**Background**

A hotel operator runs its own robots and pays for their repairs. It needs an indoor delivery robot that takes one order at a time from the lobby to a guest's room, rides the lift, and keeps the goods locked in a closed bay until the guest is there.

**Goals**

- Carry 10 kg; bear 15 kg without damage.
- Take a box 250 x 250 x 300 mm high. Bay floor at least 450 mm up.
- Travel at 1.2 m/s and work 6 hours on a charge; recharge within 5 hours.
- Climb 1:12 ramps and stand on them unpowered, with 15 kg aboard. Cross 15 mm sills at a crawl.
- Notice people, luggage and descending stairs. Stop from full speed within 800 mm on a level floor, even if power fails.
- Press on a trapped hand with no more than 20 N.
- An emergency stop cuts every drive that could hurt someone, without software.
- One person changes the battery with hand tools, leaving the body covers on.

**Constraints**

- Pass a 750 mm doorway with 75 mm to spare on each side. Turn on the spot within an 800 mm circle.
- Height up to 1,050 mm, mass up to 55 kg.
- Meet the operator's dock: two sprung contacts on the centre line, 180 and 206 mm above the floor, reaching 25 mm past the face that the robot stops against. It charges 25.6 V packs at 4 A.
- A drink spilt on the robot must not reach the electrics.
- 2,000 a year, selling at about 7,000 euros; parts and assembly up to 3,000 euros.
- The maker's trade is light sheet metal and plastic covers, assembled by hand. It has no welding shop, and its mould budget excludes moving side cores.

**Design reasoning**

**What the corridor and the ramp ask**

I plan for 48 kg, so 63 kg with the 15 kg overload. A 1:12 ramp then pulls back with 63 x 9.81 x 0.083 = 51 N. On two 140 mm wheels that is 51 x 0.07 / 2 = 1.8 N m each. Pushed forward at the top, the laden robot tips about its front supports, at most some 200 mm ahead of its middle, at up to 63 x 9.81 x 0.2 / 0.95 = 130 N; sideways, or with the castors trailing, it tips sooner. So 130 N is the tower's side load. Empty, it tips sideways at 48 x 9.81 x 0.15 / 0.95 = 74 N at most. Backward, with the rear castor's wheels turned forward to 130 mm behind the middle, it tips at 48 x 9.81 x 0.13 / 0.95 = 64 N at most. A person leaning on it can exceed both.

**1. Turning inside 800 mm**

Two driven wheels steer by their difference in speed; castors carry the rest. Steered wheels would add two more drives. The plan is a square 520 mm wide with crowned sides and corners of about R150.

The axle lies 60 mm behind the middle, so the far corner sweeps 343 mm and the turning circle is 685 mm. With the axle 160 mm back, one pair of castors would do, but the circle grows to 865 mm. With the axle in the middle it shrinks to 591 mm, but the weight then balances on the axle and rocks between the castors.

**2. Wheels that drive, hold and stop**

- Hub motors with built-in brakes are bought complete. Separate motors, gearboxes, bearings and brakes would cost more parts and more fitting, against the 3,000 euro limit.
- Each gives 5 N m rated and 9 N m peak, against 1.8 N m on the ramp. Peak push is 2 x 9 / 0.07 = 257 N.
- The spring-applied brakes hold 3 N m each without power. Together they give 86 N, so 63 kg slows at 1.36 m/s² and stops from 1.2 m/s in 0.53 m. A 0.1 s delay adds 0.12 m.

**3. Keeping the tyres down on a sill**

- Castors are 75 mm. Against a 15 mm edge, a horizontal push at the axle must be 1.3 times the castor's load; a 50 mm wheel needs 2.3 times.
- Each drive wheel hangs from a folded 3 mm S355 carrier that slides on two 12 mm rods, 14 mm down and 8 mm up. Plain composite bushes replace ball guides, again for cost.
- Four springs press with about 60 N each, 240 N in all. The weight of wheels and carriers adds to the grip.
- The front castors are fixed. When they climb 15 mm, the rear castor is pushed up 15 x 130 / 203 = 9.6 mm, so it has its own sprung carrier with 13 mm of rise. A fixed one would lift the frame 5.9 mm at the axle and take about 90 N off the drive springs.

**4. A door that needs no room in front**

A hinged door would swing some 300 mm into the corridor or the lift. A shutter brings many slats and long tracks to clean. I choose a curved panel that revolves 104 degrees inside the tower.

The price is a round bay. It is 378 mm across inside at the floor and, with its flat front, 330 mm deep; the 250 mm box fits with its corners inside the curve. The mouth is 282 mm wide above its rounded lower corners and 325 mm high.

The panel hangs from a steel sector on a spindle in two 10 mm bearings, and its lower edge runs in an acetal track. A gear motor drives it by a 2.5:1 toothed belt. The motor can give 3 x 2.5 = 7.5 N m at the door, so its current is limited to 2.3 N m at most: 2.3 / 0.208 = 11 N at the panel's edge. A sprung bolt locks the closed door without power.

**5. Eyes at suitcase height**

A lidar on top would look over luggage. One in the front skirt would see only ahead. I open a 28 mm slot between base and tower, with the scan plane 282 mm up. Four tubes carry the tower across it, and the front two share their sleeves with the harness.

Two depth cameras and four ultrasonic sensors add what a level scan misses, such as glass. Two stair sensors see the floor about 830 mm ahead of the front castors, more than the 650 mm stop. Four drop sensors guard creeping.

The bumper is the last resort. It trips a safety edge after 4 mm and has squeezed it fully after 9 mm.

**6. A frame without welds**

A 5 mm steel chassis plate and a 4 mm steel deck are held 134 mm apart by rods and standoffs. Above the slot, a 4 mm aluminium floor carries four 20 x 20 slotted uprights, which hold the bay and the top plate. Plates are laser-cut and tapped, so they need drill jigs but no press tools. At the deck, 130 N on top gives 130 x 0.71 / 0.2 / 2 = 230 N a post, little beside the 21 kN proof load of an M8 bolt of class 8.8.

**7. Covers from simple moulds**

At 2,000 a year, moulded ABS halves come with ribs, wells and lugs formed. Thermoformed covers would need trimming and bonded lugs on every robot. The moulds open in a straight line, so the lugs' cross holes are drilled afterwards in a jig. The bumper is PP and the door panel PC.

**8. Supply, cables and spills**

- The pack holds 25.6 V x 15 Ah = 384 Wh. At an average of 50 W, with a tenth kept back, that is 6.9 hours. It lies low, behind a hatch that also carries the charging strips.
- Each of the stop button's two contacts feeds one of two relays in series; either cuts the drives' supply, and the brakes close.
- The base harness is clipped to the chassis plate, clear of the moving carriers. Wheel leads leave through the hollow axles in slack loops. Grommets of 24 mm bore pass leads with their plugs.
- The slot floor drains through two hoses. A collar round the lidar stands above the floor's rim, and seals run along the cap's long edges.

**Making**

- Laser-cut, some folded: plates, carriers, axle caps, brackets, battery tray and strap, bumper discs and bridge, charging strips, windows.
- Turned: rods, standoffs, buffer posts, spindle, bearing housing and spacers, stop pins, contact sleeves.
- Milled: axle blocks, castor block.
- Sawn: uprights, bay rails, slot posts, rebound spacers, backing blocks.
- Moulded: covers, liner, door panel, border, track, bumper.
- Die-cut: rebound rings, foam pad, screen tape.
- Coiled: six springs. Etched and placed: two circuit boards.
- Bought: hub motors, castors, battery, wheel driver, computer, sensors, screen, gear motor, belt, bearings, bushes.

**Assembly and service**

1. Fit standoffs, the three carriers with their rods, springs and castors to the chassis plate.
2. Add safety edges, battery, driver, power board and harness, then deck and slot floor.
3. Fit base covers, hatch and bumper.
4. Bolt on posts, tower floor and uprights; add computer, cameras and the bay.
5. Lower the top plate with the finished door and drive onto the uprights.
6. Hook in the tower covers; fit cap and screen.

For a new battery, take out four hatch screws and two strap screws, unplug, and slide the pack forward. Cap and screen lift off as one. A button in the cap frees the brakes while it is held.

**Check against the brief**

- Payload 10 kg, overload 15 kg: to be tested.
- Box: met; it is lifted about 15 mm over the rounded sill. Bay floor: met, 514 mm.
- Speed: met; the motors' rated 982 degrees a second give 982 / 360 x 3.14 x 0.14 = 1.2 m/s.
- Six hours: 6.9 by calculation, if it stands part of the time, as the brakes alone take 0.9 x 25.6 = 23 W while it drives; to be tested in service. Recharge: 15 / 4 = 3.75 hours plus the final taper; to be tested.
- Ramp: met, 1.8 N m against 5 driven and 3 braked.
- 15 mm sill: to be tested. For the castors I estimate 209 N laden, against 257 N peak. The drive wheels bear over three fifths of the weight, so their own climb takes more than 0.6 x 63 x 9.81 x 0.043 = 16 N m of the 18 N m peak, and a grip of 0.79 at the edge. Short of torque, it needs stronger motors; short of grip, larger wheels.
- People, luggage and stairs: to be tested.
- Stop within 800 mm: 650 mm by calculation; to be tested.
- Trapped hand: missed at the bumper. At 0.25 m/s the robot runs on 0.25 x 0.1 = 0.025 m before the brakes act, but the safety edges give only 9 - 4 = 5 mm after they trip; then the hand takes the push. At the door 11 N steady; the first impact is to be tested.
- Emergency stop: met by the circuit; the relays cut wheels, door motor and latch with no software between.
- Battery change: met; the pack, 100 x 110 mm, passes a hatchway of 108 x 120 mm.
- Doorway: met, 115 mm a side. Turning circle: met, 685 mm. Height: met, 952 mm over the release button.
- Mass: 48 kg estimated; to be weighed.
- Dock: met; the strips lie 13 mm behind the bumper's face, so the contacts are pressed in by 25 - 13 = 12 mm.
- Spills: to be tested.
- Cost: not costed; priced parts and assembly times have to be set against the 3,000 euros before release. Hub motors, plain bushes, plates without press tools and straight moulds serve it.

Weak spots that stay open:

- A 20 mm sill needs a run-up, because the castors are small. The brief asks for 15 mm; I have to ask the operator whether any are higher.
- A laden robot sits lower, so on a 15 mm sill the rear castor can reach its buffer and take some load off the drive wheels. Its 13 mm of rise must grow, or the drive springs must be stiffer.
- The brake release needs some charge in the pack. If the operator must also move a robot with a flat one, it needs a socket for outside power.

Next to be done; the model below has none of these changes yet, and all three hold up its release:

1. Wheels and castors must stand further out, sideways as far as the doorway allows, which may use up the 40 mm a side left there, and behind as far as the turning circle does; the tower's side load grows with them, and a push test on the empty robot, from every side, has to show what it then bears. Even supports at the very edge of a 600 mm wide body would let it tip at 48 x 9.81 x 0.3 / 0.95 = 149 N, so a hard lean can still tip it.
2. At 0.25 m/s the brakes alone need nearly 50 mm with the same delay, more than the bumper gives, so the sensors must slow the robot first. For whatever they miss, the safety edges must be deeper and creeping slower, until the stop fits within the squeeze; that takes width too, and brings the charging strips forward.
3. The door's bearings sit only 12 mm between centres, so a person hanging on the panel loads them hard. The track must catch the panel before they give way; the gap beneath it has to be worked out and tested, and may cost some friction.

design.py (build123d, millimetres) builds the pieces and their assembly, and ends with product, the parts list, where each made piece names the folder of its shop programs. Its other words: bodies: what moves as one, the first standing still; joins: how the copies of a body hold; joints: a tree, each at 0 in the pose drawn; after: joints that move first; holds_by: the pair that keeps a setting, or hand, or load; stops: copies that meet at the end of a range; couples: gears, screws, belts and cables; rolls: how it runs on the floor; springs: their two ends; cables: drawn only; order: each copy with the way it comes from, and how far; show: about six seconds of the product at work; along: threaded on before the wire is fixed; in_place: wound, tied or threaded where it sits; carries: the load of its use; yearly: how many are made in a year; spec: the ratings, loads, sizes and flows of such a product; drives: what moves each axis; tools: tool points with their payload. Part 1 of 4:

FILE: design.py
"""Hotel delivery robot: differential drive, lidar slot, and one bay behind a revolving door.
It drives toward +y (the front); door, grille and stop button face -y (the rear)."""

import functools
import math

from build123d import *


# ---------------------------------------------------------------- general
WALL = 3  # mouldings
DRAFT = 1  # degrees
SHUT_OFF = 3  # degrees, of a long edge on which a mould's halves shut
SEAM = 0.4  # gap between two shells
RIB = 1.8
EDGE = 0.5  # lead-in chamfer of machined pieces
CLEAR = {3: 3.4, 4: 4.5, 5: 5.5, 6: 6.6, 8: 9}  # ISO 273, medium
PITCH = {3: 0.5, 4: 0.7, 5: 0.8, 6: 1, 8: 1.25}  # ISO 261, coarse
TAP_DRILL = {3: 2.5, 4: 3.3, 5: 4.2, 6: 5, 8: 6.8}
POINT = 140  # degrees, a carbide drill's point
BOSS_D, PILOT_D = 6.4, 2.3  # boss for a 2.9 thread-forming screw
STUB_D, LINER_STUB = 4.5, 6.5  # where a sprue meets a moulding
WELL_D, WELL_HOLE = 11, 5.2  # well for an M4 button head, with room for a moulding's scatter

# ---------------------------------------------------------------- skin
# In plan every shell is a crowned square: four long arcs and four corner arcs about fixed centres.
CROWN = 640  # a side's centre lies this far beyond the robot's axis
CORNER = 103  # a corner's centre, in x and y
RIDGE = 0.7  # the flanks leave their seam at this draft
# Rows are (half width, height, blend radius).
BUMPER_HALF = 260
BUMPER_ROWS = ((BUMPER_HALF, 61), (259.5, 87, 4), (249, 95, 5), (239, 95, 4), (237, 85, 1), (226, 85))
BASE_ROWS = ((248, 96), (247, 254, 24), (239, 268, 6), (235.4, 268))
SLOT_FLOOR_Z, SLOT_TOP_Z = 255, 296
SLOT_FLOOR_ROWS = ((235, 268), (226, 268, 5), (219, SLOT_FLOOR_Z, 5), (200, SLOT_FLOOR_Z))
TOWER_Z, TOWER_TOP, HEIGHT = 315, 945, 950
CEILING_ROWS = ((200, SLOT_TOP_Z), (216, SLOT_TOP_Z, 8), (229.8, 307, 6), (230, TOWER_Z))
FOOT_GAP = 1.4  # the tower hangs from the top plate and ends this far over the ceiling's rim
TOWER_ROWS = ((230, TOWER_Z + FOOT_GAP), (222, 913, 25), (204, TOWER_TOP, 12), (150, TOWER_TOP))
TOWER_WALL = 3.5
LAP_H, LAP_W = 5, 1.5  # the tower's foot hooks in behind the ceiling's rim
KEEPERS = [(quarter, angle) for quarter in (0, 90, 180, 270) for angle in (-4, 4)]  # ribs in the ceiling that back the tower's foot
TONGUE, TONGUE_END, TONGUE_GAP, TOWER_LAPS, BASE_LAPS = 4, 15, 20, 6, 3  # tongues across the shells' seams: reach, from a seam's ends, apart, how many
CAP_Z, CAP_HALF = 915, 167.6
CAP_CORNER = 195  # from its corners at this y the cap widens toward the tower's seam
CAP_ROWS = ((221, CAP_Z), (204, HEIGHT, 10), (150, HEIGHT))
CAP_FLAT, CAP_FALL, CAP_BLEND = 157, 28, 25  # the cap's long edges fall away from here, at this angle and over this radius, and end above the cheeks
CAP_EDGE, SEAL_LEG, SEAL_WALL, SEAL_SQUEEZE = CAP_HALF - 2, 4, 0.8, 0.8  # a bulb seal on each long edge presses on the cheeks
SEAM_TAPE, SEAM_TAPE_X, SEAM_TAPE_Z = (20, 1), 179, 922  # under the seam that crosses each cheek
RELEASE_AT, RELEASE_D, RELEASE_HEAD, RELEASE_THREAD, RELEASE_DEEP = (85, 182), 16, 18, 15, 34  # the brake release, under the thumb of whoever pushes
GLASS, GLASS_R, GLASS_T = (270, 330), 40, 2  # cover glass of the touch screen
TAPE_W, TAPE_T = 12, 1  # foam tape under the glass's rim
BED_Z = HEIGHT - GLASS_T - TAPE_T
DISPLAY, DISPLAY_Y, DISPLAY_PLUG = (230, 146, 6), -35, (-65, 15)  # 10.1 inch module
CAP_SCREWS = [(x, y) for x in (-112, 112) for y in (-180, 180)]  # outside the glass, so that cap and screen lift off as one
CAP_RESTS, REST = [(x, y) for x in (-44, 44) for y in (-122, 52)], (12, 2.2)  # cross ribs under the display's rim
CAP_PLUG_D, CAP_PLUG_L = 12.6, 8  # over its ribs

OPENING_Z, OPENING_TOP, OPENING_HALF, OPENING_R, OPENING_LEAN = 511, 911, 161.5, 55, 0.9
BORDER_W, BORDER_WALL, BORDER_PROUD = 10, 3.5, 1
BORDER_DEEP, BORDER_BACK, BORDER_MID = 8, -122, -210  # outer wall's depth; y of the reveal's end and of the nominal outline
EAR_Y = -170
EARS = [(x, z) for x in (-178, 178) for z in (595, 730, 865)]
GRILLE_Z, GRILLE_D, GRILLE_PITCH, GRILLE_STEP, GRILLE_COLUMNS, GRILLE_ROWS = 379, 4, 12, 5, 26, 5
SPEAKER_X, SPEAKER_Y, SPEAKER_PITCH = 75, -212, 42
TOWER_RIBS = (-130, 130)
STOP_Z, STOP_WELL, STOP_SLOPE, STOP_Y, STOP_HOLE = 161, 68, 12, -211, 22.3  # hole to IEC 60947-5-1; the head lies 10 behind the bumper, which gives 9
SONAR_X, SONAR_Z, SONAR_Y, SONAR_D, SONAR_RECESS = 17, 218, -245, 22, (70, 36)
SONAR_BODY, SONAR_CAN, SONAR_L, SONAR_SQUEEZE = 19, 16, 22, 0.25
FRONT_SONAR_X, FRONT_SONAR_Y = 104, 237.5  # two more look ahead, for glass doors
DOCK_PANEL, DOCK_R, DOCK_Y, DOCK_Z, DOCK_WALL = (138, 124), 12, 244, 165, 2.5  # the battery's hatch, which meets the dock
HATCHWAY, HATCH_SEAT, HATCH_BOSS = (108, 120), DOCK_Y - DOCK_WALL, 9
HATCH_SCREWS = [(x, DOCK_Z + z) for x in (-62, 62) for z in (-45, 45)]
STRIP, STRIP_T, STRIP_Z = (90, 14), 3, (206, 180)  # charging contacts
TERMINAL_X, TAG_T, TAG_L, WASHER_T = 30, 0.8, 9, 0.5
TERMINALS = [(x, z) for z in STRIP_Z for x in (-TERMINAL_X, TERMINAL_X)]
FERRULE_D, FERRULE_L, FERRULE_FLANGE, FERRULE_T = 6, DOCK_WALL + 0.1, 10, 1.5  # longer than the hatch is thick, so that only metal is clamped
SWITCH_X, SWITCH_Y, SWITCH_Z, SWITCH_WELL, SWITCH_HOLE = -104, 228, 160, 40, 23  # sunk, beside the dock
PANE, PANE_T, PANE_Y, PANE_HOLE = (125, 49), 2, 222, (112, 36)  # camera window
PORT_D, PORT_X, PORT_Y, PORT_HOLE = 30, 105, 217, 22  # a stair sensor's window
LUG_W, LUG_PAST, LUG_SEAT = 16, 9, 8.5  # a shell's lug; its seat reaches so far past the screw and back from it
LUG_HOLE, SHOULDER_D, SHOULDER_HEAD, SHOULDER_THREAD = 6.8, 6, 11, 5  # a lug's screw seats on its shoulder, so that only metal is clamped
CHASSIS_LUGS = [(s * x, y) for x, y in ((52, -216), (84, 216)) for s in (-1, 1)]  # their screws
DECK_LUGS = [(s * x, y) for x, y in ((150, -200), (171, 187)) for s in (-1, 1)]
TOWER_LUG, TOWER_LUG_OUT, TOWER_LUG_BACK, TOWER_LUG_SEAT = (158, 158), 21, 14, 28
ACCESS_D = 13  # a driver reaches the deck's lugs through the chassis plate
POST_X, POST_Y, SLEEVE = 178, 100, (56, 28)
POSTS = [(x, y) for x in (-POST_X, POST_X) for y in (-POST_Y, POST_Y)]
DUCT_Y = 72  # the harness crosses the slot in the sleeves, beside the posts
DUCTS = [(-POST_X, DUCT_Y), (POST_X, DUCT_Y)]
FLOOR_SCREWS = [(-150, -78), (150, -78), (-112, 85), (112, 85)]
SEAL_WASHER, COLLAR_WALL = (9, 4.3, 0.8), 2.5  # nylon washers under those screws; a collar round the lidar stands higher than the floor's rim
DRAINS, SPOUT_BORE, SPOUT_L, SPOUT_TIP = [(-110, -165), (110, -165)], 5, 26, 4  # what is spilt into the slot runs out under the robot
HOSE_D, HOSE_BORE, HOSE_Z, HOSE_L, HOSE_STRETCH = 12, 8, 85, 165, 1.2
CEILING_SCREWS = [(x, y) for x in (-120, 120) for y in (-150, 150)]

# ---------------------------------------------------------------- chassis
CHASSIS_Z, CHASSIS_T, CHASSIS_HALF = 100, 5, 240
CHASSIS_TOP = CHASSIS_Z + CHASSIS_T
DECK_Z, DECK_T, DECK_HALF = 239, 4, 234
DECK_TOP = DECK_Z + DECK_T
HAND_HOLE, HAND_HOLE_R = ((56, 20), (158, 20), (158, 75), (100, 75), (100, 95), (162, 95), (162, 186), (56, 186)), 9  # in the deck
WHEEL_D, WHEEL_W, WHEEL_X = 140, 45, 150
AXLE_Y, AXLE_Z = -60, WHEEL_D / 2  # the weight stands between the drive wheels and the front castors
AXLE_D, AXLE_FLATS, AXLE_L, AXLE_SHOULDER, AXLE_BORE = 15, 12, 79, 30, 8.5  # lengths from the tyre's middle
AXLE_THREAD, AXLE_PITCH, AXLE_THREAD_L = 14, 1.5, 12  # a nut draws the shoulder against the axle block
BRAKE_D, BRAKE_FROM, BRAKE_L, DOME_D, DOME_END = 84, 22, 17, 92, 43  # a hub motor's brake and its cover, from the tyre's middle
REAR_CASTOR = (0, -160, -35)  # x, y, and the way that its wheels trail
CASTORS = [REAR_CASTOR, (-130, 173, -90), (130, 173, -90)]
ROD_X, ROD_Y, ROD_D = 100, 45, 12  # shaft that is sold ground to f7
CARRIERS = [(-ROD_X, AXLE_Y, 180), (ROD_X, AXLE_Y, 0), (*REAR_CASTOR[:2], 90)]  # x, y, and the way that the web looks
RODS = [(x, AXLE_Y + y) for x in (-ROD_X, ROD_X) for y in (-ROD_Y, ROD_Y)] + [(x, REAR_CASTOR[1]) for x in (-ROD_Y, ROD_Y)]
# The first rod of a pair stands in a reamed hole. The second floats until it is screwed tight, so the carrier's bushes set their pitch.
SPIGOT_D, SPIGOT_L, SPIGOT_FIT, SPIGOT_FLOAT, ROD_WASHER = 9, 4, 0.04, 0.6, (17, 6.4, 3)
TOMMY_D, TOMMY_Z = 4, 46  # a bar through this hole holds a rod while its screws are tightened
PILLAR_L, TAPPED, DRILLED = DECK_Z - CHASSIS_TOP, 16, 21  # rods, standoffs and their end holes
STANDOFFS = [(x, y) for x in (-POST_X, POST_X) for y in (-152, POST_Y)]  # the rear pair stands behind the tyres
CLINCH_HOLE, CLINCH_SHANK, CLINCH_D, CLINCH_H = 10.5, 2.2, 12.7, 5.5  # self-clinching M8 nuts under the rear posts
# The frame rides on the drive wheels' springs and the fixed front castors. The drive wheels bear over three fifths of the weight, the rear castor a twentieth.
DROOP, BUMP = 14, 8  # a drive wheel's travel down, and up to its buffer
CASTOR_DROOP, CASTOR_RISE = 3, 13  # the rear castor's: it gives way while the front climbs a 20 sill, and then stops the robot from tipping back
CARRIER_Z, CARRIER_H, CARRIER_L, CARRIER_T, CARRIER_WEB, CARRIER_TOE = 124, 65, 124, 3, 24, 18
BUSH_D, BUSH_L, BUSH_FLANGE, BUSH_T, BUSH_PLAY = 14, 9, 20, 1, 0.1
BLOCK_W, BLOCK_L, BOLT_Y, AXLE_CAP_W, AXLE_CAP_T, CLAMP_GAP = 2 * (WHEEL_X - AXLE_SHOULDER - ROD_X), 50, 16, 30, 8, 0.5  # the bolts take 5 N m
TOE_PINS, TOE_PIN_L, TOE_PIN_HOLE, TOE_REAMED, TOE_DRILLED, TOE_DRILL = [(-11, -20), (11, 20)], 10, 4.1, 7, 10, 3.8  # two dowels square the block to its carrier
BLOCK_Z = AXLE_Z - AXLE_FLATS / 2 + CLAMP_GAP
BLOCK_H, SEAT_W, SEAT_H = CARRIER_Z - BLOCK_Z, AXLE_D + 0.2, AXLE_FLATS - CLAMP_GAP
SPRING_Z = CARRIER_Z + CARRIER_H + BUSH_T
SPRING_D, SPRING_L = 20, DECK_Z - SPRING_Z
DRIVE_SPRING, CASTOR_SPRING = (2, 7, 64.5), (1.5, 8, 56)  # wire, active coils, free length: 61 N and 7 N as fitted
REBOUND_D, REBOUND_BORE, REBOUND_T = BUSH_FLANGE + 2, ROD_D - 0.4, CARRIER_Z - BUSH_T - DROOP - CHASSIS_TOP
PACKER_D, PACKER_WALL, PACKER_L = 20, 3.5, DROOP - CASTOR_DROOP  # under the rear castor's rebound rings
BUMP_STOPS, BUMP_STOP_D, BUMP_STOP_H, BUMP_STOP_STUD = [at[:2] for at in CARRIERS], 25, 15, 10
PROP_Z = CARRIER_Z + CARRIER_H + BUMP + BUMP_STOP_H  # each buffer hangs on a post under the deck
PROP_L, PROP_TAPPED = DECK_Z - PROP_Z, 13
CASTOR_D, CASTOR_W, CASTOR_TRAIL, CASTOR_GAP = 75, 44, 30, 10
CASTOR_PLATE, CASTOR_HOLES, CASTOR_HOLE, CASTOR_SEAT = 60, 46, 6, 3.5
HEEL_H, HEEL_BORE, HEEL_SUNK, HEEL_THREAD = CARRIER_Z - CHASSIS_Z, 11, 8, 12  # the block between the rear castor and its carrier
# The bumper slides on steel discs that hang under the chassis plate. Rubber mounts centre it; a smooth peg on each one's lower stud stands loose in a tongue.
HANGERS = [(s * x, y) for x, y in ((34, -220), (197, -162), (219, -56), (197, 162), (110, 214)) for s in (-1, 1)]
HANGER_D, HANGER_BORE, HANGER_L, HANGER_ROOM, DISC_D, DISC_T = 10, 5.3, CHASSIS_Z + WALL - BUMPER_ROWS[-1][1], 10, 46, 3
BRIDGE_RIM, BRIDGE_W, BRIDGE_R, CASTOR_ROOM = 9, 33, 3, 61  # the rear pair of hangers carries a bridge, outside the circle that the risen castor sweeps
MOUNT_D, MOUNT_H, MOUNT_STUD, MOUNT_HEXAGON, PEG_D = 10, 15, 10, 2, 8
MOUNTS = [(x, y) for x in (-205, 205) for y in (-124, 124)]
# The bumper lands on five rubber safety edges. It trips one after 4, and has squeezed it fully after 9.
FEELERS = ((0, 0, -1), (90, 0, 1), (-90, 0, -1), (180, -7, 1), (180, 7, -1))  # side, angle along it, and the end that has the lead
FEELER, FEELER_Y, FEELER_Z, FEELER_GAP = (60, 14, 15), 208, 84.5, 1
FEELER_LEADS = [(-84, 191), (-196, 58), (196, 58), (-143, -162), (143, -162)]
BACKING, BACKING_PITCH = (FEELER[0], 12, 26), 40  # the block that an edge is stuck to
STRIKER_W, STRIKER_Y = 40, FEELER_Y + FEELER[1] + FEELER_GAP
# Drop sensors look straight down, outside the castors' sweep. They guard creeping and reversing, at 0.25 m/s, which takes 50 to stop.
DROPS, DROP_TURNS = [(s * x, y) for x, y in ((172, -182), (62, 214)) for s in (-1, 1)], (0, 0, 90, 90)
DROP, DROP_EAR, DROP_PITCH, DROP_WINDOW = (16, 14, 10), 2, 24, 14
BATTERY, BATTERY_Y, SHEET_T, PAD_T, PAD_SQUEEZE = (100, 200, 110), 105, 1.5, 3, 0.9  # it slides out to the front
SOCKET, SOCKET_X, SOCKET_UP = (16, 18, 14), 38, {"power": 88, "data": 40}  # on its front, with angled plugs
STRAP_W, STRAP_END, STRAP_TONGUE, TRAY_H, TRAY_FOOT = 56, 126, (30, 12), 22, (18, 23)
TRAY_SIDE, PAD, PAD_R = BATTERY[0] / 2 + 0.5 + SHEET_T, (STRAP_W - 6, BATTERY[1] - 30), 4
STRAP_SCREWS, TRAY_SCREWS = [(-16, 117), (16, 117)], [(-40, -112), (40, -112)]  # from the battery's middle
DRIVER, DRIVER_AT, DRIVER_FLANGE = (150, 80, 30), (104, 100), 4  # it lies lengthwise
DRIVER_HOLES = [(x, y) for x in (-69, 69) for y in (-25, 25)]
DRIVER_SCREWS = [(DRIVER_AT[0] - y, DRIVER_AT[1] + x) for x, y in DRIVER_HOLES]
LIDAR_Y, LIDAR_D, LIDAR_Z, LIDAR_FOOT = 165, 70, 282, DECK_Z - WALL  # it comes out downward, with the tower left on
LIDAR_SCREWS = [(x, LIDAR_Y + y) for x in (-31, 31) for y in (-31, 31)]
GROMMET_HOLE, GROMMET_BORE, LEAD_HOLE, LEAD_BORE = 30, 24, 16, 11  # finished leads pass with their plugs
MOTOR_LEAD, BRAKE_LEAD, LOOP_X = 6, 2, 48  # a hub motor's leads, and where they rise through the chassis plate
GRIP_W, GRIP_BAND, GRIP_LEGS, GRIP_REACH = 10, 1.2, 2.6, 8  # P-clips; from the cable's side to the screw
BRANCH, TRUNK, COUPLING_L = 8, 12, 44  # bores of the P-clips; the larger also takes a coupling
# The base's harness is clipped to the chassis plate, clear of the carriers, and plugged in before the deck goes on. A run is its clips' bore and its corners.
RUNS = {**{name: (BRANCH, [(s * 80, -180), (s * 80, -138), (s * 55, -112), (s * 22, -112)]) for name, s in (("rear left", -1), ("rear right", 1))},
        "spine": (TRUNK, [(0, -90), (0, -52), (-10, -38)]), "trunk": (TRUNK, [(-26, -23), (-47, -23), (-63, -7), (-63, 17)]),
        "front right": (BRANCH, [(102, 190), (155, 190), (155, 80)]), "right": (BRANCH, [(155, 52), (155, 19), (63, 19), (63, -7), (47, -23), (-5, -23)]),
        "front left": (BRANCH, [(-112, 197), (-158, 197)])}
# A clip is x, y and the side on which its screw lies.
BRANCH_CLIPS = [(-80, -154, 180), (80, -154, 0), (-40, -112, 90), (40, -112, 90), (125, 190, 90), (155, 130, 0), (155, 40, 0), (104, 19, -90), (20, -23, -90), (-126, 197, 90)]
TRUNK_CLIPS, STOP_CLIP, HATCH_CLIP, HATCH_CLIP_BOSS = [(0, -72, 0), (-55, -15, -135)], (-18, -207, -90), (0, 146), 7  # the last holds the hatch's coupling
MOTOR_CLIPS, CLIP_POST_L, CLIP_POST_STUD = [(24, -20, 90), (70, 40, 180)], 60, 8  # on posts, so that the leads flex over their length

# ---------------------------------------------------------------- tower frame
PLATE_T = 4
FLOOR_Z, FLOOR_HALF, BAY_Z, BAY_HALF, TOP_Z, TOP_HALF = 305, 217, 498, 216, 912, 212
POST_D, POST_WALL, POST_L = 20, 5, FLOOR_Z - DECK_TOP
FLOOR_TOP, BAY_TOP, TOP_TOP = FLOOR_Z + PLATE_T, BAY_Z + PLATE_T, TOP_Z + PLATE_T
UPRIGHT_X, UPRIGHT_Y, UPRIGHT, UPRIGHT_L = 185, 135, 20, TOP_Z - FLOOR_TOP  # 20 x 20 profile, slot 6
UPRIGHTS = [(x, y) for y in (-UPRIGHT_Y, UPRIGHT_Y) for x in (-UPRIGHT_X, UPRIGHT_X)]
T_SLOT = ((10, 3.1), (8.2, 3.1), (8.2, 5.5), (6.7, 5.5), (4.4, 3.2))  # half a slot, from the mouth in
RAIL, RAIL_T, RAIL_L, RAIL_HOLE, RAIL_SCREW_X = 20, 3, 386, 12, 70
SLOT_NUT_L, DOWEL_D, DOWEL_L, DOWEL_OUT = 12, 4, 20, 4  # a rail and its slot nut rest on a pin through each upright, which sets the bay's height
RAIL_DROP, DOWEL_Z = RAIL - SLOT_NUT_L / 2, BAY_Z - RAIL - DOWEL_D / 2
RAIL_Y = UPRIGHT_Y + UPRIGHT / 2
RAIL_SCREWS = [(x, s * (RAIL_Y + RAIL_HOLE)) for s in (-1, 1) for x in (-RAIL_SCREW_X, RAIL_SCREW_X)]
COMPUTER, COMPUTER_AT = (170, 120, 48), (60, 0)
COMPUTER_SCREWS = [(COMPUTER_AT[0] + x, y) for x in (-79, 79) for y in (-40, 40)]
SMA, SMA_PITCH = 6.35, 25.4 / 36  # 1/4-36 UNS
ANTENNA_AT = [(55, -42), (55, 42)]  # on the computer
CAMERA, CAMERA_HOLES = (90, 25, 25), 45
# A camera's seat: height of its plate, y of its bracket's heel, how far up the leg it sits, and how far it looks down.
FLOOR_CAMERA, BAY_CAMERA = (FLOOR_TOP, 150, 80, 30), (BAY_TOP, 192, 34, 0)  # the lower one sees the floor from 170 ahead of the bumper
EYES = (357, 536)  # heights of their windows
BRACKET_W, BRACKET_FOOT, BRACKET_T, BRACKET_OVER = 62, 32, 2, 10
BRACKET_HOLES = [(-12, -22), (12, -22)]  # from the heel
RANGER, RANGER_HOLES, RANGER_SEAT, RANGER_SPLAY = (36, 14, 20), 24, (FLOOR_TOP, 168, 66, 25), 7
RANGER_CLIPS = [(110, 108, -90), (-110, 108, -90)]
RISER = (-85, 182)  # the harness climbs here, ahead of the liner

# ---------------------------------------------------------------- bay and door
DOOR_WALL, DOOR_HALF, DOOR_SWING = 3.5, 54, 104  # wall; degrees to each side; degrees of travel
DOOR_Z, DOOR_TOP = 507, 892
DOOR_ROWS = ((208, DOOR_Z), (204, DOOR_TOP, 42), (136, DOOR_TOP))  # radius, height, blend
DOOR_SCREW_R, DOOR_SCREW_ANGLES = 148, (-132, -104, -76, -48)
TRACK_R, TRACK_GROOVE, TRACK_WALL, TRACK_H, TRACK_OVER = 206.2, 6, 2.5, 13, 2
TRACK_SCREW_R, TRACK_SCREW_ANGLES = 192, (-138, -88, -38, 12, 62)
LINER_Z, LINER_TOP, LINER_FLAT, LINER_MOUTH, ROOF_TOP = 511, 846, 144, 141, 880
LINER_ROWS = ((0, LINER_Z), (192, LINER_Z, 8), (198, LINER_TOP))
ROOF_ROWS = ((198, LINER_TOP), (197, ROOF_TOP, 30), (0, ROOF_TOP))
LINER_SCREWS = [(x, y) for x in (-110, 110) for y in (-110, 110)]
SECTOR_T, SECTOR_R, SECTOR_HALF, SECTOR_HUB = 4, 158, 48, 26  # door carrier
SECTOR_TOP = DOOR_TOP - DOOR_WALL
TAIL_ROOT, TAIL_R, TAIL_W, TAIL_TOP = 21, 70, 22, 910  # its upturned tail meets stops and latch
BEARING_BORE, BEARING_SPLIT, BEARING_D, BEARING_W = 10, 13.8, 22, 6  # 6900 to ISO 15
BEARING_Z = (897, 909)
HOUSING_D, HOUSING_PILOT, HOUSING_LIP, HOUSING_THROAT, HOUSING_PCD, HOUSING_RIM = 54, 30, 2, 19, 42, 1.5  # its rim stands above the top plate
HOUSING_BORE, SPINDLE_D = BEARING_D - 0.015, BEARING_BORE - 0.02  # N7 and f7: the door's weight turns with the spindle
SPINDLE_FLANGE, SPINDLE_T, SPINDLE_NECK, SPINDLE_PCD, SPINDLE_TOP, SPINDLE_FLAT = 34, 5, 13, 24, 938, 0.5
CLIP_GROOVE, CLIP_SLOT = 9.6, 1.1  # DIN 471 for a 10 shaft
PULLEY_Z, PULLEY_HUB, PULLEY_FLANGE, PULLEY_FACE = 919, 7.5, 1.2, 10.3  # HTD 3M for a 9 belt
BELT_PITCH, BELT_W, BELT_LAND, BELT_BACK, DOOR_TEETH, MOTOR_TEETH = 3, 9, 0.38, 0.8, 60, 24
MOTOR_Y, MOTOR_D, MOTOR_L, MOTOR_PCD, MOTOR_BOSS = 173.1, 36, 110.5, 28, 22  # centres for a 474 belt
MOTOR_SHAFT, MOTOR_FLAT, MOTOR_PLATE, MOTOR_SLOT_X = 8, 3, (84, 46), 32
LATCH, LATCH_Y, LATCH_Z, LATCH_STROKE, BOLT_D, BOLT_HOLE = (20, 36, 18), 92, 902, 8, 6, 8
LATCH_SCREWS = [(x, LATCH_Y) for x in (-16, 16)]
SENSOR_R, SENSOR_ANGLES, SENSOR_L, SENSOR_GAP, SENSOR_PITCH = 110, (-134, 58), 32, 1, 1  # shut and open
SENSOR_LEAD, CROSSING_Y = 3, 138  # one sensor's lead is clipped down where it passes under the belt
PIN_D, PIN_L = 12, 20  # the door's stop pins
BUFFER_D, BUFFER_BORE, BUFFER_H = 16, PIN_D - 0.6, 18  # rubber sleeves on them

# ---------------------------------------------------------------- boards
VOLTS = 25.6  # eight LiFePO4 cells in series
PCB_T, PCB_RISE, PCB_STUD, PCB_EDGE = 1.6, 8, 4, 5
POWER_PCB, POWER_AT = (104, 160), (-112, 106)
POWER_PLUGS = {"battery": (38, 55), "wheels": (38, -30), "charge": (-4, 63), "pack": (-17, 64), "switch": (-29, 64), "stop": (-2, 18), "enable": (1, -10),
               "release": (-18, 73), "brake 1": (15, -73), "brake 2": (26, -73), "stair 1": (-28, -73), "stair 2": (-11, -73),
               "computer": (-34, 16), "tower": (-46, -2), **{f"bumper {k}": (10 * k - 54, -48) for k in (1, 2, 3, 4, 5)},
               **{f"drop {k}": (11 * k - 3, -48) for k in (1, 2, 3, 4)}, **{f"sonar {k}": (14 * k - 39, -62) for k in (1, 2, 3, 4)}}
DOOR_PCB, DOOR_PCB_AT = (96, 66), (-110, 10)
DOOR_PLUGS = {"tower": (-18, -27), "bus": (22, -27), "motor": (-23, 27), "latch": (-4, 27), "shut": (11, 27), "open": (26, 27)}

UP, DOWN = (Align.CENTER, Align.CENTER, Align.MIN), (Align.CENTER, Align.CENTER, Align.MAX)
FAR = 600  # beyond every shell


# ================================================================ shapes that several pieces share
def tan(degrees):
    return math.tan(math.radians(degrees))


def polar(radius, degrees):
    return radius * math.cos(math.radians(degrees)), radius * math.sin(math.radians(degrees))


def facing(y, way):
    """A plane at y whose normal is way * Y; its x is the product's, its y the height (way -1) or minus the height (way 1)."""
    return Plane((0, y, 0), x_dir=(1, 0, 0), z_dir=(0, way, 0))


def under(z):
    """A plane at z that looks down; its y is minus the product's."""
    return Plane((0, 0, z), x_dir=(1, 0, 0), z_dir=(0, 0, -1))


def on_side(quarter, angle):
    """Carries what is drawn at the middle of the front to another side, and so many degrees along that side's arc."""
    return Rot(0, 0, quarter) * Pos(0, -CROWN) * Rot(0, 0, angle) * Pos(0, CROWN)


def blended(rows, plane=Plane.XZ, close=False):
    """Lines through rows (u, v), with an arc wherever a row gives a radius."""
    points, runs, edges = [Vector(*row[:2]) for row in rows], [], []
    for k, (row, here) in enumerate(zip(rows, points)):
        if len(row) < 3:
            runs.append([here])
            continue
        back, on = (points[k - 1] - here).normalized(), (points[(k + 1) % len(rows)] - here).normalized()
        half = math.acos(back.dot(on)) / 2
        reach, sag = row[2] / math.tan(half), row[2] / math.sin(half) - row[2]
        runs.append([here + back * reach, here + (back + on).normalized() * sag, here + on * reach])
    runs = [[plane.from_local_coords(p) for p in run] for run in runs]
    for k, run in enumerate(runs):
        if len(run) == 3:
            edges.append(Edge.make_three_point_arc(*run))
        if close or k + 1 < len(runs):
            edges.append(Edge.make_line(run[-1], runs[(k + 1) % len(runs)][0]))
    return edges


def outline(rows, plane=Plane.XZ):
    return Face(Wire(blended(rows, plane, close=True)))


def inset(rows, wall):
    """The rows of the face that lies a wall's thickness to the left of these."""
    ways = [(Vector(*b[:2]) - Vector(*a[:2])).normalized() for a, b in zip(rows, rows[1:])]
    moved = []
    for row, a, b in zip(rows, ways[:1] + ways, ways + ways[-1:]):
        point = Vector(*row[:2]) + Vector(-a.Y - b.Y, a.X + b.X) * (wall / (1 + a.dot(b)))
        moved.append((point.X, point.Y, *(r - wall * math.copysign(1, a.cross(b).Z) for r in row[2:])))
    return tuple(moved)


def walled(rows, wall):
    """The closed section of a wall whose one face runs through rows."""
    return (*rows, *inset(rows, wall)[::-1])


def plan_arcs(edge):
    """An edge of the XZ plane, carried to the start of each arc of the plan, with that arc's angle and axis."""
    half = math.degrees(math.atan2(CORNER, CROWN + CORNER))
    reach = CORNER / (polar(1, half)[1] - polar(1, RIDGE)[1])
    x, y = (v - CORNER for v in polar(reach, half))
    arcs = (((0, -CROWN), 2 * half), ((-CORNER, CORNER), 90 - 2 * half), ((x, -y), half - RIDGE),
            ((x - polar(reach, RIDGE)[0], 0), 2 * RIDGE), ((x, y), half - RIDGE), ((-CORNER, -CORNER), 90 - 2 * half))
    edge = edge.rotate(Axis.Z, 90).rotate(Axis((0, -CROWN, 0), (0, 0, 1)), -half)
    for side in (1, -1):
        for centre, angle in arcs:
            axis = Axis(side * Vector(centre), (0, 0, 1))
            yield edge, angle, axis
            edge = edge.rotate(axis, angle)


def plan(half, z=0):
    """The crowned square of that half width."""
    arcs = []
    for mark, angle, axis in plan_arcs(Edge.make_line((half, 0, z), (half, 0, z + 1))):
        arcs.append(Edge.make_three_point_arc(*(mark.rotate(axis, angle * share) @ 0 for share in (0, 0.5, 1))))
    return Face(Wire(arcs))


def crowned(rows, ring=False):
    """The rows swept round the crowned square: a ring, or a body closed flat at its first and last row."""
    edges = blended(rows, close=ring)
    if not ring:
        edges = edges[abs(rows[0][1] - rows[1][1]) < 1e-6:len(edges) - (abs(rows[-1][1] - rows[-2][1]) < 1e-6)]
    faces = [Face.revolve(*arc) for edge in edges for arc in plan_arcs(edge)]
    lids = [] if ring else [plan(p.X, p.Z) for p in (edges[0] @ 0, edges[-1] @ 1)]
    return Solid(Shell(faces + lids)).fix()


def turned(rows, start=0, angle=360):
    """The closed section (radius, height) revolved about Z."""
    return Solid.revolve(outline(rows, Plane.XZ.rotated((0, 0, start))), angle, Axis.Z)


def pad(plane, at, size, depth, radius=None, taper=DRAFT):
    """A drafted block that stands on the plane: round (size is a number), obround, or with that corner radius."""
    with BuildPart() as block:
        with BuildSketch(plane), Locations(at):
            if not isinstance(size, tuple):
                Circle(size / 2)
            elif radius:
                RectangleRounded(*size, radius)
            else:
                SlotOverall(max(size), min(size), rotation=90 * (size[1] > size[0]))
        extrude(amount=depth, taper=taper)
    return block.part


def grown(size, by):
    return tuple(side + 2 * by for side in size) if isinstance(size, tuple) else size + 2 * by


def span(x, y, z):
    """The box between these pairs of coordinates."""
    return Solid.make_box(*(abs(b - a) for a, b in (x, y, z)), Plane((min(x), min(y), min(z))))


def screw_wells(points, seat, face):
    """Cups that reach from a cover's outer face to the plate that it is screwed on: their bodies, and their hollows."""
    way, deep = math.copysign(1, face - seat), abs(face - seat)
    planes = [Plane((x, y, seat), z_dir=(0, 0, way)) for x, y in points]
    cups = [pad(p, (0, 0), WELL_D + 4, deep - WALL + 0.5, taper=-DRAFT) for p in planes]
    hollows = [pad(p.offset(WALL), (0, 0), WELL_D, deep, taper=-DRAFT) for p in planes]
    return cups, hollows + [Solid.make_cylinder(WELL_HOLE / 2, WALL + 2, p.offset(-1)) for p in planes]


def lug(x0, x1, root, y, seat, way, flat=LUG_SEAT):
    """A shell's flat lug from y = root inward, past its screw at y. It lies on a plate at height seat."""
    side, (x0, x1) = math.copysign(1, root), sorted((x0, x1))
    tip, rim, heel = y - side * LUG_PAST, y + side * SHOULDER_HEAD / 2, y + side * flat
    lean = abs(root - tip) * tan(DRAFT)
    section = ((root, seat - way * abs(root - heel) * tan(DRAFT)), (heel, seat), (y, seat), (tip, seat + way * LUG_PAST * tan(DRAFT)),
               (tip, seat + way * (WALL - EDGE)), (y, seat + way * WALL), (rim, seat + way * WALL), (root, seat + way * (WALL + lean)))
    with BuildPart() as tab:
        extrude(outline(((x0 - 5 * lean, root), (x0, tip, 4), (x1, tip, 4), (x1 + 5 * lean, root)), Plane.XY.offset(seat)), amount=2 * WALL, both=True)
        extrude(outline(section, Plane.YZ), amount=FAR, both=True, mode=Mode.INTERSECT)
    return tab.part


def base_eyes(side):
    """Planes on a base shell's lugs that look along their holes, which are drilled after moulding."""
    return [Plane((x, y, z), z_dir=(0, 0, way)) for screws, z, way in ((CHASSIS_LUGS, CHASSIS_Z - WALL, 1), (DECK_LUGS, DECK_Z, -1)) for x, y in screws if y * side > 0]


def tower_eyes(side):
    return [Plane((s * TOWER_LUG[0], side * TOWER_LUG[1], TOP_TOP + WALL), z_dir=(0, 0, -1)) for s in (-1, 1)]


def lug_holes(eyes):
    return [Solid.make_cylinder(LUG_HOLE / 2, WALL, eye) for eye in eyes]


def laps(rows, wall, side, count, more=0):
    """A half shell's tongues, and its rebates grown by so much. They take turns up both seams, so that neither edge can step in or out."""
    tongues, rebates = [], []
    for flank in (-1, 1):
        foot, neck = (Vector(flank * plan(row[0]).bounding_box().max.X, 0, row[1]) for row in rows[:2])
        up, inward = (neck - foot).normalized(), Vector(-flank, 0, 0)
        pitch = ((neck - foot).length - 2 * TONGUE_END) / count
        for k in range(count):
            at, length = foot + up * (TONGUE_END + (k + 0.5) * pitch), pitch - TONGUE_GAP
            if (-1) ** k == side:
                root = Plane(at + inward * (0.75 * wall + 0.05), x_dir=up, z_dir=(0, -side, 0)).offset(-SEAM)
                tongues.append(pad(root, (0, 0), (length, wall / 2 - 0.2), SEAM + TONGUE))
            else:
                mouth = Plane(at + inward * wall, x_dir=up, z_dir=(0, side, 0))
                rebates.append(pad(mouth, (0, 0), grown((length + 2 * LAP_H + 4, wall + 0.1), more), TONGUE + 2 * SEAM + more, 1))
    return tongues, rebates


# ================================================================ mouldings of the base
def make_bumper():
    seat, places = BUMPER_ROWS[-1][1], [on_side(quarter, angle) for quarter, angle, _ in FEELERS]
    reach, middle = (FEELER[2] - WALL) / 2, STRIKER_Y + WALL / 2
    with BuildPart() as bumper:
        add(crowned(walled(BUMPER_ROWS, WALL), ring=True))
        with BuildSketch(Plane.XY.offset(seat - WALL)):  # tongues for the rubber mounts and the strikers
            with Locations([(x + math.copysign(20, x), y) for x, y in MOUNTS]):
                SlotCenterToCenter(40, MOUNT_D + 6)
            with Locations([at * Pos(0, STRIKER_Y) for at in places]):
                Rectangle(STRIKER_W + 2 * WALL, 2 * WALL, align=(Align.CENTER, Align.MIN))
            add(plan(BUMPER_ROWS[-1][0] + 2), mode=Mode.INTERSECT)
            with Locations(MOUNTS):
                Circle((PEG_D + EDGE) / 2, mode=Mode.SUBTRACT)
        extrude(amount=WALL)
        with Locations(places):  # ribs that strike the safety edges
            add([pad(Plane.XY.offset(seat), (0, middle), (STRIKER_W, WALL), reach), pad(under(seat - WALL), (0, -middle), (STRIKER_W, WALL), reach)])
        with Locations([(x, y, seat) for x, y in HANGERS]):  # room to slide round the hangers
            Hole(HANGER_D / 2 + HANGER_ROOM)
    return bumper.part


def base_half(side, drilled):
    """Half of the base's skirt, with lugs under chassis plate and deck. The seams are."""
    tongues, rebates = laps(BASE_ROWS, WALL, side, BASE_LAPS)
    with BuildPart() as half:
        for screws, seat in ((CHASSIS_LUGS, CHASSIS_Z), (DECK_LUGS, DECK_Z)):
            add([lug(x - LUG_W / 2, x + LUG_W / 2, side * BASE_ROWS[0][0], y, seat, -1) for x, y in screws if y * side > 0])
        add(crowned(inset(BASE_ROWS, WALL / 2)), mode=Mode.INTERSECT)
        add(crowned(walled(BASE_ROWS, WALL), ring=True))
        split(bisect_by=facing(side * SEAM / 2, side))
        add(tongues)
        add(rebates + lug_holes(base_eyes(side) if drilled else []), mode=Mode.SUBTRACT)
    return half.part


def make_rear_base_shell(drilled=True):
    skin = -BASE_ROWS[0][0]
    with BuildPart() as shell:
        add(pad(facing(skin, 1), (0, -STOP_Z), STOP_WELL + 2 * WALL, STOP_Y + WALL - skin, taper=STOP_SLOPE))
        add(pad(facing(skin, 1), (0, -SONAR_Z), grown(SONAR_RECESS, WALL + 1), SONAR_Y + WALL - skin, taper=30))
        for x in (-SONAR_X, SONAR_X):  # holders of the transducers
            add(pad(facing(SONAR_Y, 1), (x, -SONAR_Z), SONAR_BODY + 4.5, 12))
        add(crowned(inset(BASE_ROWS, WALL / 2)), mode=Mode.INTERSECT)
        add(base_half(-1, drilled))
        add(pad(facing(skin, 1), (0, -STOP_Z), STOP_WELL, STOP_Y - skin, taper=STOP_SLOPE), mode=Mode.SUBTRACT)
        add(pad(facing(skin, 1), (0, -SONAR_Z), SONAR_RECESS, SONAR_Y - skin, taper=40), mode=Mode.SUBTRACT)
        add([pad(facing(SONAR_Y + WALL + 1, 1), (x, -SONAR_Z), SONAR_BODY, SONAR_L, taper=-DRAFT) for x in (-SONAR_X, SONAR_X)], mode=Mode.SUBTRACT)
        with BuildSketch(Plane.XZ):
            with Locations((0, STOP_Z)):
                Circle(STOP_HOLE / 2)
            with Locations((-SONAR_X, SONAR_Z), (SONAR_X, SONAR_Z)):
                Circle(SONAR_BODY / 2)
        extrude(amount=FAR, mode=Mode.SUBTRACT)
    return shell.part


def front_wells(wall):
    """The front's recesses for hatch, main switch and ultrasonic sensors, grown by so much."""
    wells = [(HATCH_SEAT, (0, DOCK_Z), grown(DOCK_PANEL, SEAM + wall), DOCK_R + SEAM + wall), (SWITCH_Y, (SWITCH_X, SWITCH_Z), SWITCH_WELL + 2 * wall, None),
             *((FRONT_SONAR_Y, (x, SONAR_Z), SONAR_D + 3 + 2 * wall, None) for x in (-FRONT_SONAR_X, FRONT_SONAR_X))]
    return [pad(facing(y - wall, 1), (x, -z), size, BASE_ROWS[0][0] + 1 - y + wall, radius, -SHUT_OFF) for y, (x, z), size, radius in wells]


def make_front_base_shell(drilled=True):
    sonars = [(x, SONAR_Z) for x in (-FRONT_SONAR_X, FRONT_SONAR_X)]
    with BuildPart() as shell:
        add(front_wells(DOCK_WALL))
        add([pad(facing(HATCH_SEAT, -1), at, BOSS_D + 0.4, HATCH_BOSS) for at in HATCH_SCREWS])
        add([pad(facing(FRONT_SONAR_Y, -1), at, SONAR_BODY + 4.5, 12) for at in sonars])
        add(crowned(inset(BASE_ROWS, WALL / 2)), mode=Mode.INTERSECT)
        add(base_half(1, drilled))
        add(front_wells(0), mode=Mode.SUBTRACT)
        add(pad(facing(HATCH_SEAT, -1), (0, DOCK_Z), HATCHWAY, 2 * WALL, 3, -DRAFT), mode=Mode.SUBTRACT)
        add([pad(facing(FRONT_SONAR_Y - WALL - 1, -1), at, SONAR_BODY, SONAR_L, taper=-DRAFT) for at in sonars], mode=Mode.SUBTRACT)
        with BuildSketch(Plane.XZ):
            for points, d in (([(SWITCH_X, SWITCH_Z)], SWITCH_HOLE), (sonars, SONAR_BODY), (HATCH_SCREWS, PILOT_D)):
                with Locations(points):
                    Circle(d / 2)
        extrude(amount=-FAR, mode=Mode.SUBTRACT)
    return shell.part


def make_battery_hatch():
    with BuildPart() as hatch:
        add(pad(facing(DOCK_Y, -1), (0, DOCK_Z), DOCK_PANEL, DOCK_WALL, DOCK_R))
        add(pad(facing(HATCH_SEAT, -1), HATCH_CLIP, BOSS_D, HATCH_CLIP_BOSS))
        add(pad(facing(HATCH_SEAT - HATCH_CLIP_BOSS, -1), HATCH_CLIP, PILOT_D, -HATCH_CLIP_BOSS - 0.6, taper=0), mode=Mode.SUBTRACT)
        with BuildSketch(Plane.XZ):
            with Locations(HATCH_SCREWS):
                Circle(CLEAR[3] / 2 + 0.1)
            with Locations(TERMINALS):
                Circle(FERRULE_D / 2 + 0.2)
        extrude(amount=-FAR, mode=Mode.SUBTRACT)
    return hatch.part


def sleeves(z, height, by=0, taper=DRAFT):
    """The four obround bodies round the slot's posts, grown by so much."""
    shift = (SLEEVE[0] - SLEEVE[1]) / 2
    return [pad(Plane.XY.offset(z), (x, y - math.copysign(shift, y)), grown(SLEEVE[::-1], by), height, taper=taper) for x, y in POSTS]


def make_slot_floor():
    cups, hollows = screw_wells(FLOOR_SCREWS, DECK_TOP, SLOT_FLOOR_Z)
    underside, bore, collar = SLOT_FLOOR_Z - WALL, LIDAR_D + 2, SLOT_FLOOR_ROWS[0][1] + 1 - SLOT_FLOOR_Z
    root = (HOSE_BORE + HOSE_STRETCH) / 2
    neck = root - (SPOUT_L - SPOUT_TIP) * tan(0.6)
    with BuildPart() as tray:
        add(crowned(walled(SLOT_FLOOR_ROWS[::-1], -WALL)))
        add(sleeves(SLOT_FLOOR_Z, SLOT_TOP_Z - SLOT_FLOOR_Z - 2 * SEAM) + cups)
        add(sleeves(SLOT_FLOOR_Z - WALL, SLOT_TOP_Z - SLOT_FLOOR_Z + WALL, -2.4) + hollows, mode=Mode.SUBTRACT)
        add(pad(Plane.XY.offset(SLOT_FLOOR_Z), (0, LIDAR_Y), bore + 2 * COLLAR_WALL, collar))
        add(pad(Plane.XY.offset(underside), (0, LIDAR_Y), bore, collar + WALL, taper=-DRAFT), mode=Mode.SUBTRACT)
        for x, y in DRAINS:  # spouts; their tapered tips stand out below the deck
            add(Pos(x, y, underside) * turned(((0, 0), (root, 0), (neck, SPOUT_TIP - SPOUT_L), (HOSE_BORE / 2 - EDGE, -SPOUT_L), (0, -SPOUT_L))))
            add(pad(under(SLOT_FLOOR_Z), (x, -y), SPOUT_BORE + 0.5, SPOUT_L + WALL, taper=0.6), mode=Mode.SUBTRACT)
    return tray.part


# ================================================================ mouldings of the tower
def make_slot_ceiling():
    rim, inner = CEILING_ROWS[-1][0], inset(CEILING_ROWS, WALL)
    rebate = ((rim - LAP_W, TOWER_Z), (rim - LAP_W - 0.1, TOWER_Z - LAP_H), (inner[-1][0], TOWER_Z - LAP_H))
    cups, hollows = screw_wells(CEILING_SCREWS, FLOOR_Z, SLOT_TOP_Z)
    back, face, step = FLOOR_HALF + 2, rim - TOWER_WALL - SEAM, TOWER_Z - LAP_H - 0.5
    with BuildPart() as tray:
        with Locations([on_side(*at) for at in KEEPERS]):
            add(pad(Plane.XY.offset(SLOT_TOP_Z), (0, (back + rim) / 2), (RIB + 0.6, rim - back + 1), step - SLOT_TOP_Z, taper=0.6))
            add(pad(Plane.XY.offset(step), (0, (back + face) / 2), (RIB + 0.2, face - back), LAP_H - 0.5))
        add(crowned(inset(CEILING_ROWS, WALL / 2)), mode=Mode.INTERSECT)
        add(crowned((*CEILING_ROWS, *rebate, *inner[-2::-1])))
        add(cups)
        add(sleeves(SLOT_TOP_Z - 1, WALL + 2, -WALL, 0) + hollows, mode=Mode.SUBTRACT)
    return tray.part


@functools.cache
def tower_body(depth=0, foot=None):
    """The tower's outer body, or the one that lies so deep under its skin. Its top falls to both ends for draft."""
    rows, ridge = inset(TOWER_ROWS, depth), TOWER_TOP - depth - 0.4
    eaves = ridge - FAR * tan(0.6)
    gable = outline(((-FAR, 0), (FAR, 0), (FAR, eaves), (0, ridge), (-FAR, eaves)), Plane.YZ.offset(-FAR))
    return crowned((*(foot or ((rows[0][0], 0),)), *rows)) & Solid.extrude(gable, (2 * FAR, 0, 0))


def opening(by, top, lean, back=BORDER_BACK + 10):
    """The door opening grown by so much, as a body along Y that widens inward by the angle lean."""
    ends = []
    for y in (-BUMPER_HALF, back):
        more = by + (y - BORDER_MID) * tan(lean)
        low, high = OPENING_HALF + more, OPENING_HALF + more + (top - OPENING_Z + 2 * more) * tan(OPENING_LEAN)
        corners = ((-low, OPENING_Z - more, OPENING_R + more), (low, OPENING_Z - more, OPENING_R + more), (high, top + more), (-high, top + more))
        ends.append(outline(corners, facing(y, -1)).outer_wire())
    return Solid.make_loft(ends, ruled=True)


def cap_band(half, low, high, taper=0):
    """The band that the cap takes across the tower, of that half width at the cap's corners."""
    middle, end = (half + (CAP_CORNER - y) * tan(SHUT_OFF) for y in (0, FAR))
    with BuildPart() as band:
        with BuildSketch(Plane.XY.offset(low)) as sketch:
            Polygon((end, -FAR), (middle, 0), (end, FAR), (-end, FAR), (-middle, 0), (-end, -FAR), align=None)
            fillet(sketch.vertices().group_by(Axis.Y)[1], half)
        extrude(amount=high - low, taper=taper)
    return band.part

def tower_half(side, inside, rib_top, drilled, thick=TOWER_WALL):
    """Half of the tower with a lip at its foot, ribs, two lugs on the top plate and what else stands inside."""
    lip = TOWER_ROWS[0][0] - LAP_W - SEAM
    (x, y), (tongues, rebates) = TOWER_LUG, laps(TOWER_ROWS, thick, side, TOWER_LAPS)
    with BuildPart() as ribs:
        for at in TOWER_RIBS:
            add(pad(facing(side * TOWER_ROWS[0][0], -side), (at, side * (rib_top + TOWER_Z + 20) / 2), (RIB + 0.5, rib_top - TOWER_Z - 20), 40, taper=0.6))
        add(tower_body(TOWER_WALL + 5), mode=Mode.SUBTRACT)
    with BuildPart() as half:
        add([ribs.part, *inside])
        for s in (-1, 1):
            add(lug(s * (x - LUG_W / 2), s * (x + TOWER_LUG_OUT), side * (y + 40), side * y, TOP_TOP, 1, TOWER_LUG_SEAT))
        add(cap_band(CAP_HALF + SEAM, TOP_Z, HEIGHT).split(facing(side * (y + TOWER_LUG_BACK), side)), mode=Mode.SUBTRACT)
        add(tower_body(TOWER_WALL / 2), mode=Mode.INTERSECT)
        wall = tower_body(0, ((lip, TOWER_Z - LAP_H + FOOT_GAP), (lip, TOWER_Z + FOOT_GAP))) - tower_body(thick)
        add(wall - cap_band(CAP_HALF + SEAM, CAP_Z - 2 * SEAM, HEIGHT))
        split(bisect_by=facing(side * SEAM / 2, side))
        add(tongues)
        add(rebates + lug_holes(tower_eyes(side) if drilled else []), mode=Mode.SUBTRACT)
    return half.part


GRILLE = [(GRILLE_PITCH * (k - (GRILLE_COLUMNS - row % 2 - 1) / 2), GRILLE_Z + (row - GRILLE_ROWS // 2) * GRILLE_STEP)
          for row in range(GRILLE_ROWS) for k in range(GRILLE_COLUMNS - row % 2)]
SPEAKER_SCREWS = [(s * SPEAKER_X + u * SPEAKER_PITCH / 2, GRILLE_Z + v * SPEAKER_PITCH / 2) for s in (-1, 1) for u in (-1, 1) for v in (-1, 1)]


def make_rear_tower_shell(drilled=True, thick=TOWER_WALL):
    seats = [(EAR_Y, at) for at in EARS] + [(SPEAKER_Y, at) for at in SPEAKER_SCREWS]
    bosses = [pad(facing(y, -1), at, BOSS_D, 30, taper=-0.6) for y, at in seats]
    with BuildPart() as pilots:
        add([pad(facing(y, -1), at, PILOT_D, 30, taper=0) for y, at in seats])
        add(tower_body(TOWER_WALL - 0.5), mode=Mode.INTERSECT)
    with BuildPart() as shell:
        add(tower_half(-1, bosses, BAY_Z - 30, drilled, thick))
        add(opening(SEAM, CAP_Z, DRAFT), mode=Mode.SUBTRACT)
        add(pilots.part, mode=Mode.SUBTRACT)
        with BuildSketch(Plane.XZ), Locations(GRILLE):
            Circle(GRILLE_D / 2)
        extrude(amount=FAR, mode=Mode.SUBTRACT)
    return shell.part


WINDOWS = [((0, z), PANE, PANE_Y, PANE_HOLE) for z in EYES] + [((x, EYES[0]), PORT_D + 1, PORT_Y, PORT_HOLE) for x in (-PORT_X, PORT_X)]


def window_wells(wider, deeper):
    """The recesses that the panes are bonded into, grown by so much."""
    skin = TOWER_ROWS[0][0]
    return [pad(facing(skin, -1), at, grown(size, wider), skin - y + deeper, taper=5) for at, size, y, _ in WINDOWS]


def make_front_tower_shell(drilled=True):
    skin = TOWER_ROWS[0][0]
    with BuildPart() as shell:
        add(tower_half(1, window_wells(WALL + 1, WALL), TOP_Z - 30, drilled))
        add(window_wells(1, 0), mode=Mode.SUBTRACT)
        add([pad(facing(skin, -1), at, hole, 20, taper=0) for at, _, _, hole in WINDOWS], mode=Mode.SUBTRACT)
    return shell.part


def border_room(more=0):
    """All that lies behind the door border: its groove, the tower's inside and the door's way."""
    wings = [span((s * (OPENING_HALF - 20), s * FAR), (-FAR, EAR_Y + WALL - more), (EARS[0][1] - 15, EARS[-1][1] + 15)) for s in (-1, 1)]
    way = inset(DOOR_ROWS, -4.5 - more)
    with BuildPart() as room:
        add(tower_body(BORDER_DEEP - more))
        add(wings, mode=Mode.SUBTRACT)
        add(tower_body(BORDER_WALL - BORDER_PROUD - more) & opening(more - BORDER_WALL, OPENING_TOP, DRAFT))
        add(opening(BORDER_WALL - BORDER_W - more, OPENING_TOP, -DRAFT), mode=Mode.SUBTRACT)
        add(turned(((0, TOWER_Z), (way[0][0], TOWER_Z), *way[:2], (0, way[2][1])), 90))
        add(span((-FAR, FAR), (BORDER_BACK - more, FAR), (0, 2 * FAR)))
    return room.part


def make_door_border():
    with BuildPart() as border:
        add(tower_body(-BORDER_PROUD) & opening(0, OPENING_TOP, DRAFT))
        with BuildSketch(facing(EAR_Y + WALL, -1)):  # ears
            with Locations([(x - math.copysign(6, x), z) for x, z in EARS]):
                RectangleRounded(26, 16, 4)
            with Locations(EARS):
                Circle(CLEAR[3] / 2 + 0.2, mode=Mode.SUBTRACT)
        extrude(amount=WALL)
        add(opening(-BORDER_W, OPENING_TOP, -DRAFT, BORDER_BACK - WALL), mode=Mode.SUBTRACT)  # a web closes the gap over the door's shoulder
        add(border_room(), mode=Mode.SUBTRACT)
    return border.part


def cap_body(depth=0):
    """The cap's outer body, or the one that lies so deep under its skin."""
    rows, low, top = inset(CAP_ROWS, depth), CAP_Z - 50, HEIGHT - depth
    with BuildPart() as body:
        add(cap_band(CAP_FLAT - depth * tan(CAP_FALL / 2) + (top - low) / tan(CAP_FALL), low, top, 90 - CAP_FALL))
        fillet(body.edges().group_by(Axis.Z)[-1].filter_by(Axis.X, reverse=True), CAP_BLEND - depth)
        add(crowned(((rows[0][0], low), *rows)), mode=Mode.INTERSECT)
    return body.part


def make_top_cap():
    cups, hollows = screw_wells(CAP_SCREWS, TOP_TOP, HEIGHT)
    with BuildPart() as cap:
        add(cap_body())
        add(cap_body(WALL), mode=Mode.SUBTRACT)
        add(cap_band(CAP_EDGE, CAP_Z, HEIGHT + 1, DRAFT), mode=Mode.INTERSECT)
        add(pad(under(HEIGHT - WALL), (0, 0), grown(GLASS, 5), HEIGHT - BED_Z, GLASS_R + 5, 45))  # the glass's bed
        add([pad(under(BED_Z - WALL), (x, -y), size, BED_Z - WALL - TOP_TOP - SEAM, taper=0.6) for x, y in CAP_RESTS for size in (REST, REST[::-1])])
        add(cups)
        add(pad(Plane.XY.offset(BED_Z), (0, 0), grown(GLASS, 0.6), 2 * WALL, GLASS_R + 0.6, -DRAFT), mode=Mode.SUBTRACT)
        add(pad(Plane.XY.offset(TOP_TOP), (0, DISPLAY_Y), grown(DISPLAY[:2], 2), 40, 4, 0), mode=Mode.SUBTRACT)
        add(hollows, mode=Mode.SUBTRACT)
        with Locations((*RELEASE_AT, HEIGHT)):
            Hole(RELEASE_D / 2 + 0.15)
    return cap.part


def make_cap_seal():
    with BuildPart() as edge:
        add(cap_body())
        add(cap_body(WALL), mode=Mode.SUBTRACT)
        add(cap_band(CAP_EDGE, CAP_Z, HEIGHT + 1, DRAFT), mode=Mode.INTERSECT)
    with BuildPart() as seal:
        add(cap_body(-SEAL_WALL))
        add(cap_body(WALL + SEAL_WALL), mode=Mode.SUBTRACT)
        add(cap_band(CAP_HALF + SEAM + SEAL_SQUEEZE, CAP_Z, HEIGHT + 2), mode=Mode.INTERSECT)
        add(cap_band(CAP_EDGE - SEAL_LEG, TOP_Z, HEIGHT + 2), mode=Mode.SUBTRACT)
        split(bisect_by=Plane.YZ)
        add(edge.part, mode=Mode.SUBTRACT)
    return seal.part


def make_seam_tape():  # as it lies under the right cheek
    wide, thick = SEAM_TAPE
    with BuildPart() as tape:
        add(span((SEAM_TAPE_X, FAR), (-wide / 2, wide / 2), (SEAM_TAPE_Z, HEIGHT)))
        add(tower_body(TOWER_WALL), mode=Mode.INTERSECT)
        add(tower_body(TOWER_WALL + thick), mode=Mode.SUBTRACT)
    return tape.part


def make_screen_tape():
    with BuildPart() as tape:
        with BuildSketch():
            RectangleRounded(*GLASS, GLASS_R)
            RectangleRounded(*grown(GLASS, -TAPE_W), GLASS_R - TAPE_W, mode=Mode.SUBTRACT)
        extrude(amount=TAPE_T)
    return tape.part


# ================================================================ mouldings of the bay
DOOR_SCREWS = [polar(DOOR_SCREW_R, a) for a in DOOR_SCREW_ANGLES]
TRACK_SCREWS = [polar(TRACK_SCREW_R, a) for a in TRACK_SCREW_ANGLES]
TRACK_GATE = polar(TRACK_R, DOOR_SWING / 2 - 90)


def make_door_panel():
    with BuildPart() as door:
        add(turned(walled(DOOR_ROWS, DOOR_WALL), -90 - DOOR_HALF, 2 * DOOR_HALF))
        with Locations([(x, y, DOOR_TOP) for x, y in DOOR_SCREWS]):
            Hole(CLEAR[4] / 2 + 0.25)
    return door.part


def make_door_track():
    a, b, lean = TRACK_R - TRACK_GROOVE / 2, TRACK_R + TRACK_GROOVE / 2, TRACK_H * tan(DRAFT)
    section = ((a - TRACK_WALL, 0), (b + TRACK_WALL, 0), (b + TRACK_WALL - lean, TRACK_H), (b + lean, TRACK_H, 1), (b, TRACK_WALL, 1),
               (a, TRACK_WALL, 1), (a - lean, TRACK_H, 1), (a - TRACK_WALL + lean, TRACK_H))
    with BuildPart() as track:
        add(turned(section, -90 - DOOR_HALF - TRACK_OVER, 2 * (DOOR_HALF + TRACK_OVER) + DOOR_SWING))
        with BuildSketch():
            with Locations([Location(polar(TRACK_SCREW_R + 2.5, angle), angle) for angle in TRACK_SCREW_ANGLES]):
                RectangleRounded(19, 16, 2)
            with Locations(TRACK_SCREWS):
                Circle(CLEAR[4] / 2 + 0.25, mode=Mode.SUBTRACT)
        extrude(amount=TRACK_WALL)
    return track.part


def liner_body(depth=0, top=LINER_TOP):
    """The bay's drum, flat toward the front, where the door motor and the harness pass."""
    _, heel, rim = inset(LINER_ROWS, depth)
    lean = (rim[0] - heel[0]) / (rim[1] - heel[1]) * (top - heel[1])
    flat = ((-FAR, heel[1]), (LINER_FLAT - depth, *heel[1:]), (LINER_FLAT - depth + lean, top), (-FAR, top))
    return turned(((0, heel[1]), heel, (heel[0] + lean, top), (0, top)), 90) & Solid.extrude(outline(flat, Plane.YZ.offset(-FAR)), (2 * FAR, 0, 0))


def liner_mouth():
    sill, wide = OPENING_Z + BORDER_W, LINER_MOUTH + (HEIGHT - OPENING_Z) * tan(SHUT_OFF)
    return Solid.extrude(outline(((-LINER_MOUTH, sill, 40), (LINER_MOUTH, sill, 40), (wide, HEIGHT), (-wide, HEIGHT))), (0, -FAR, 0))
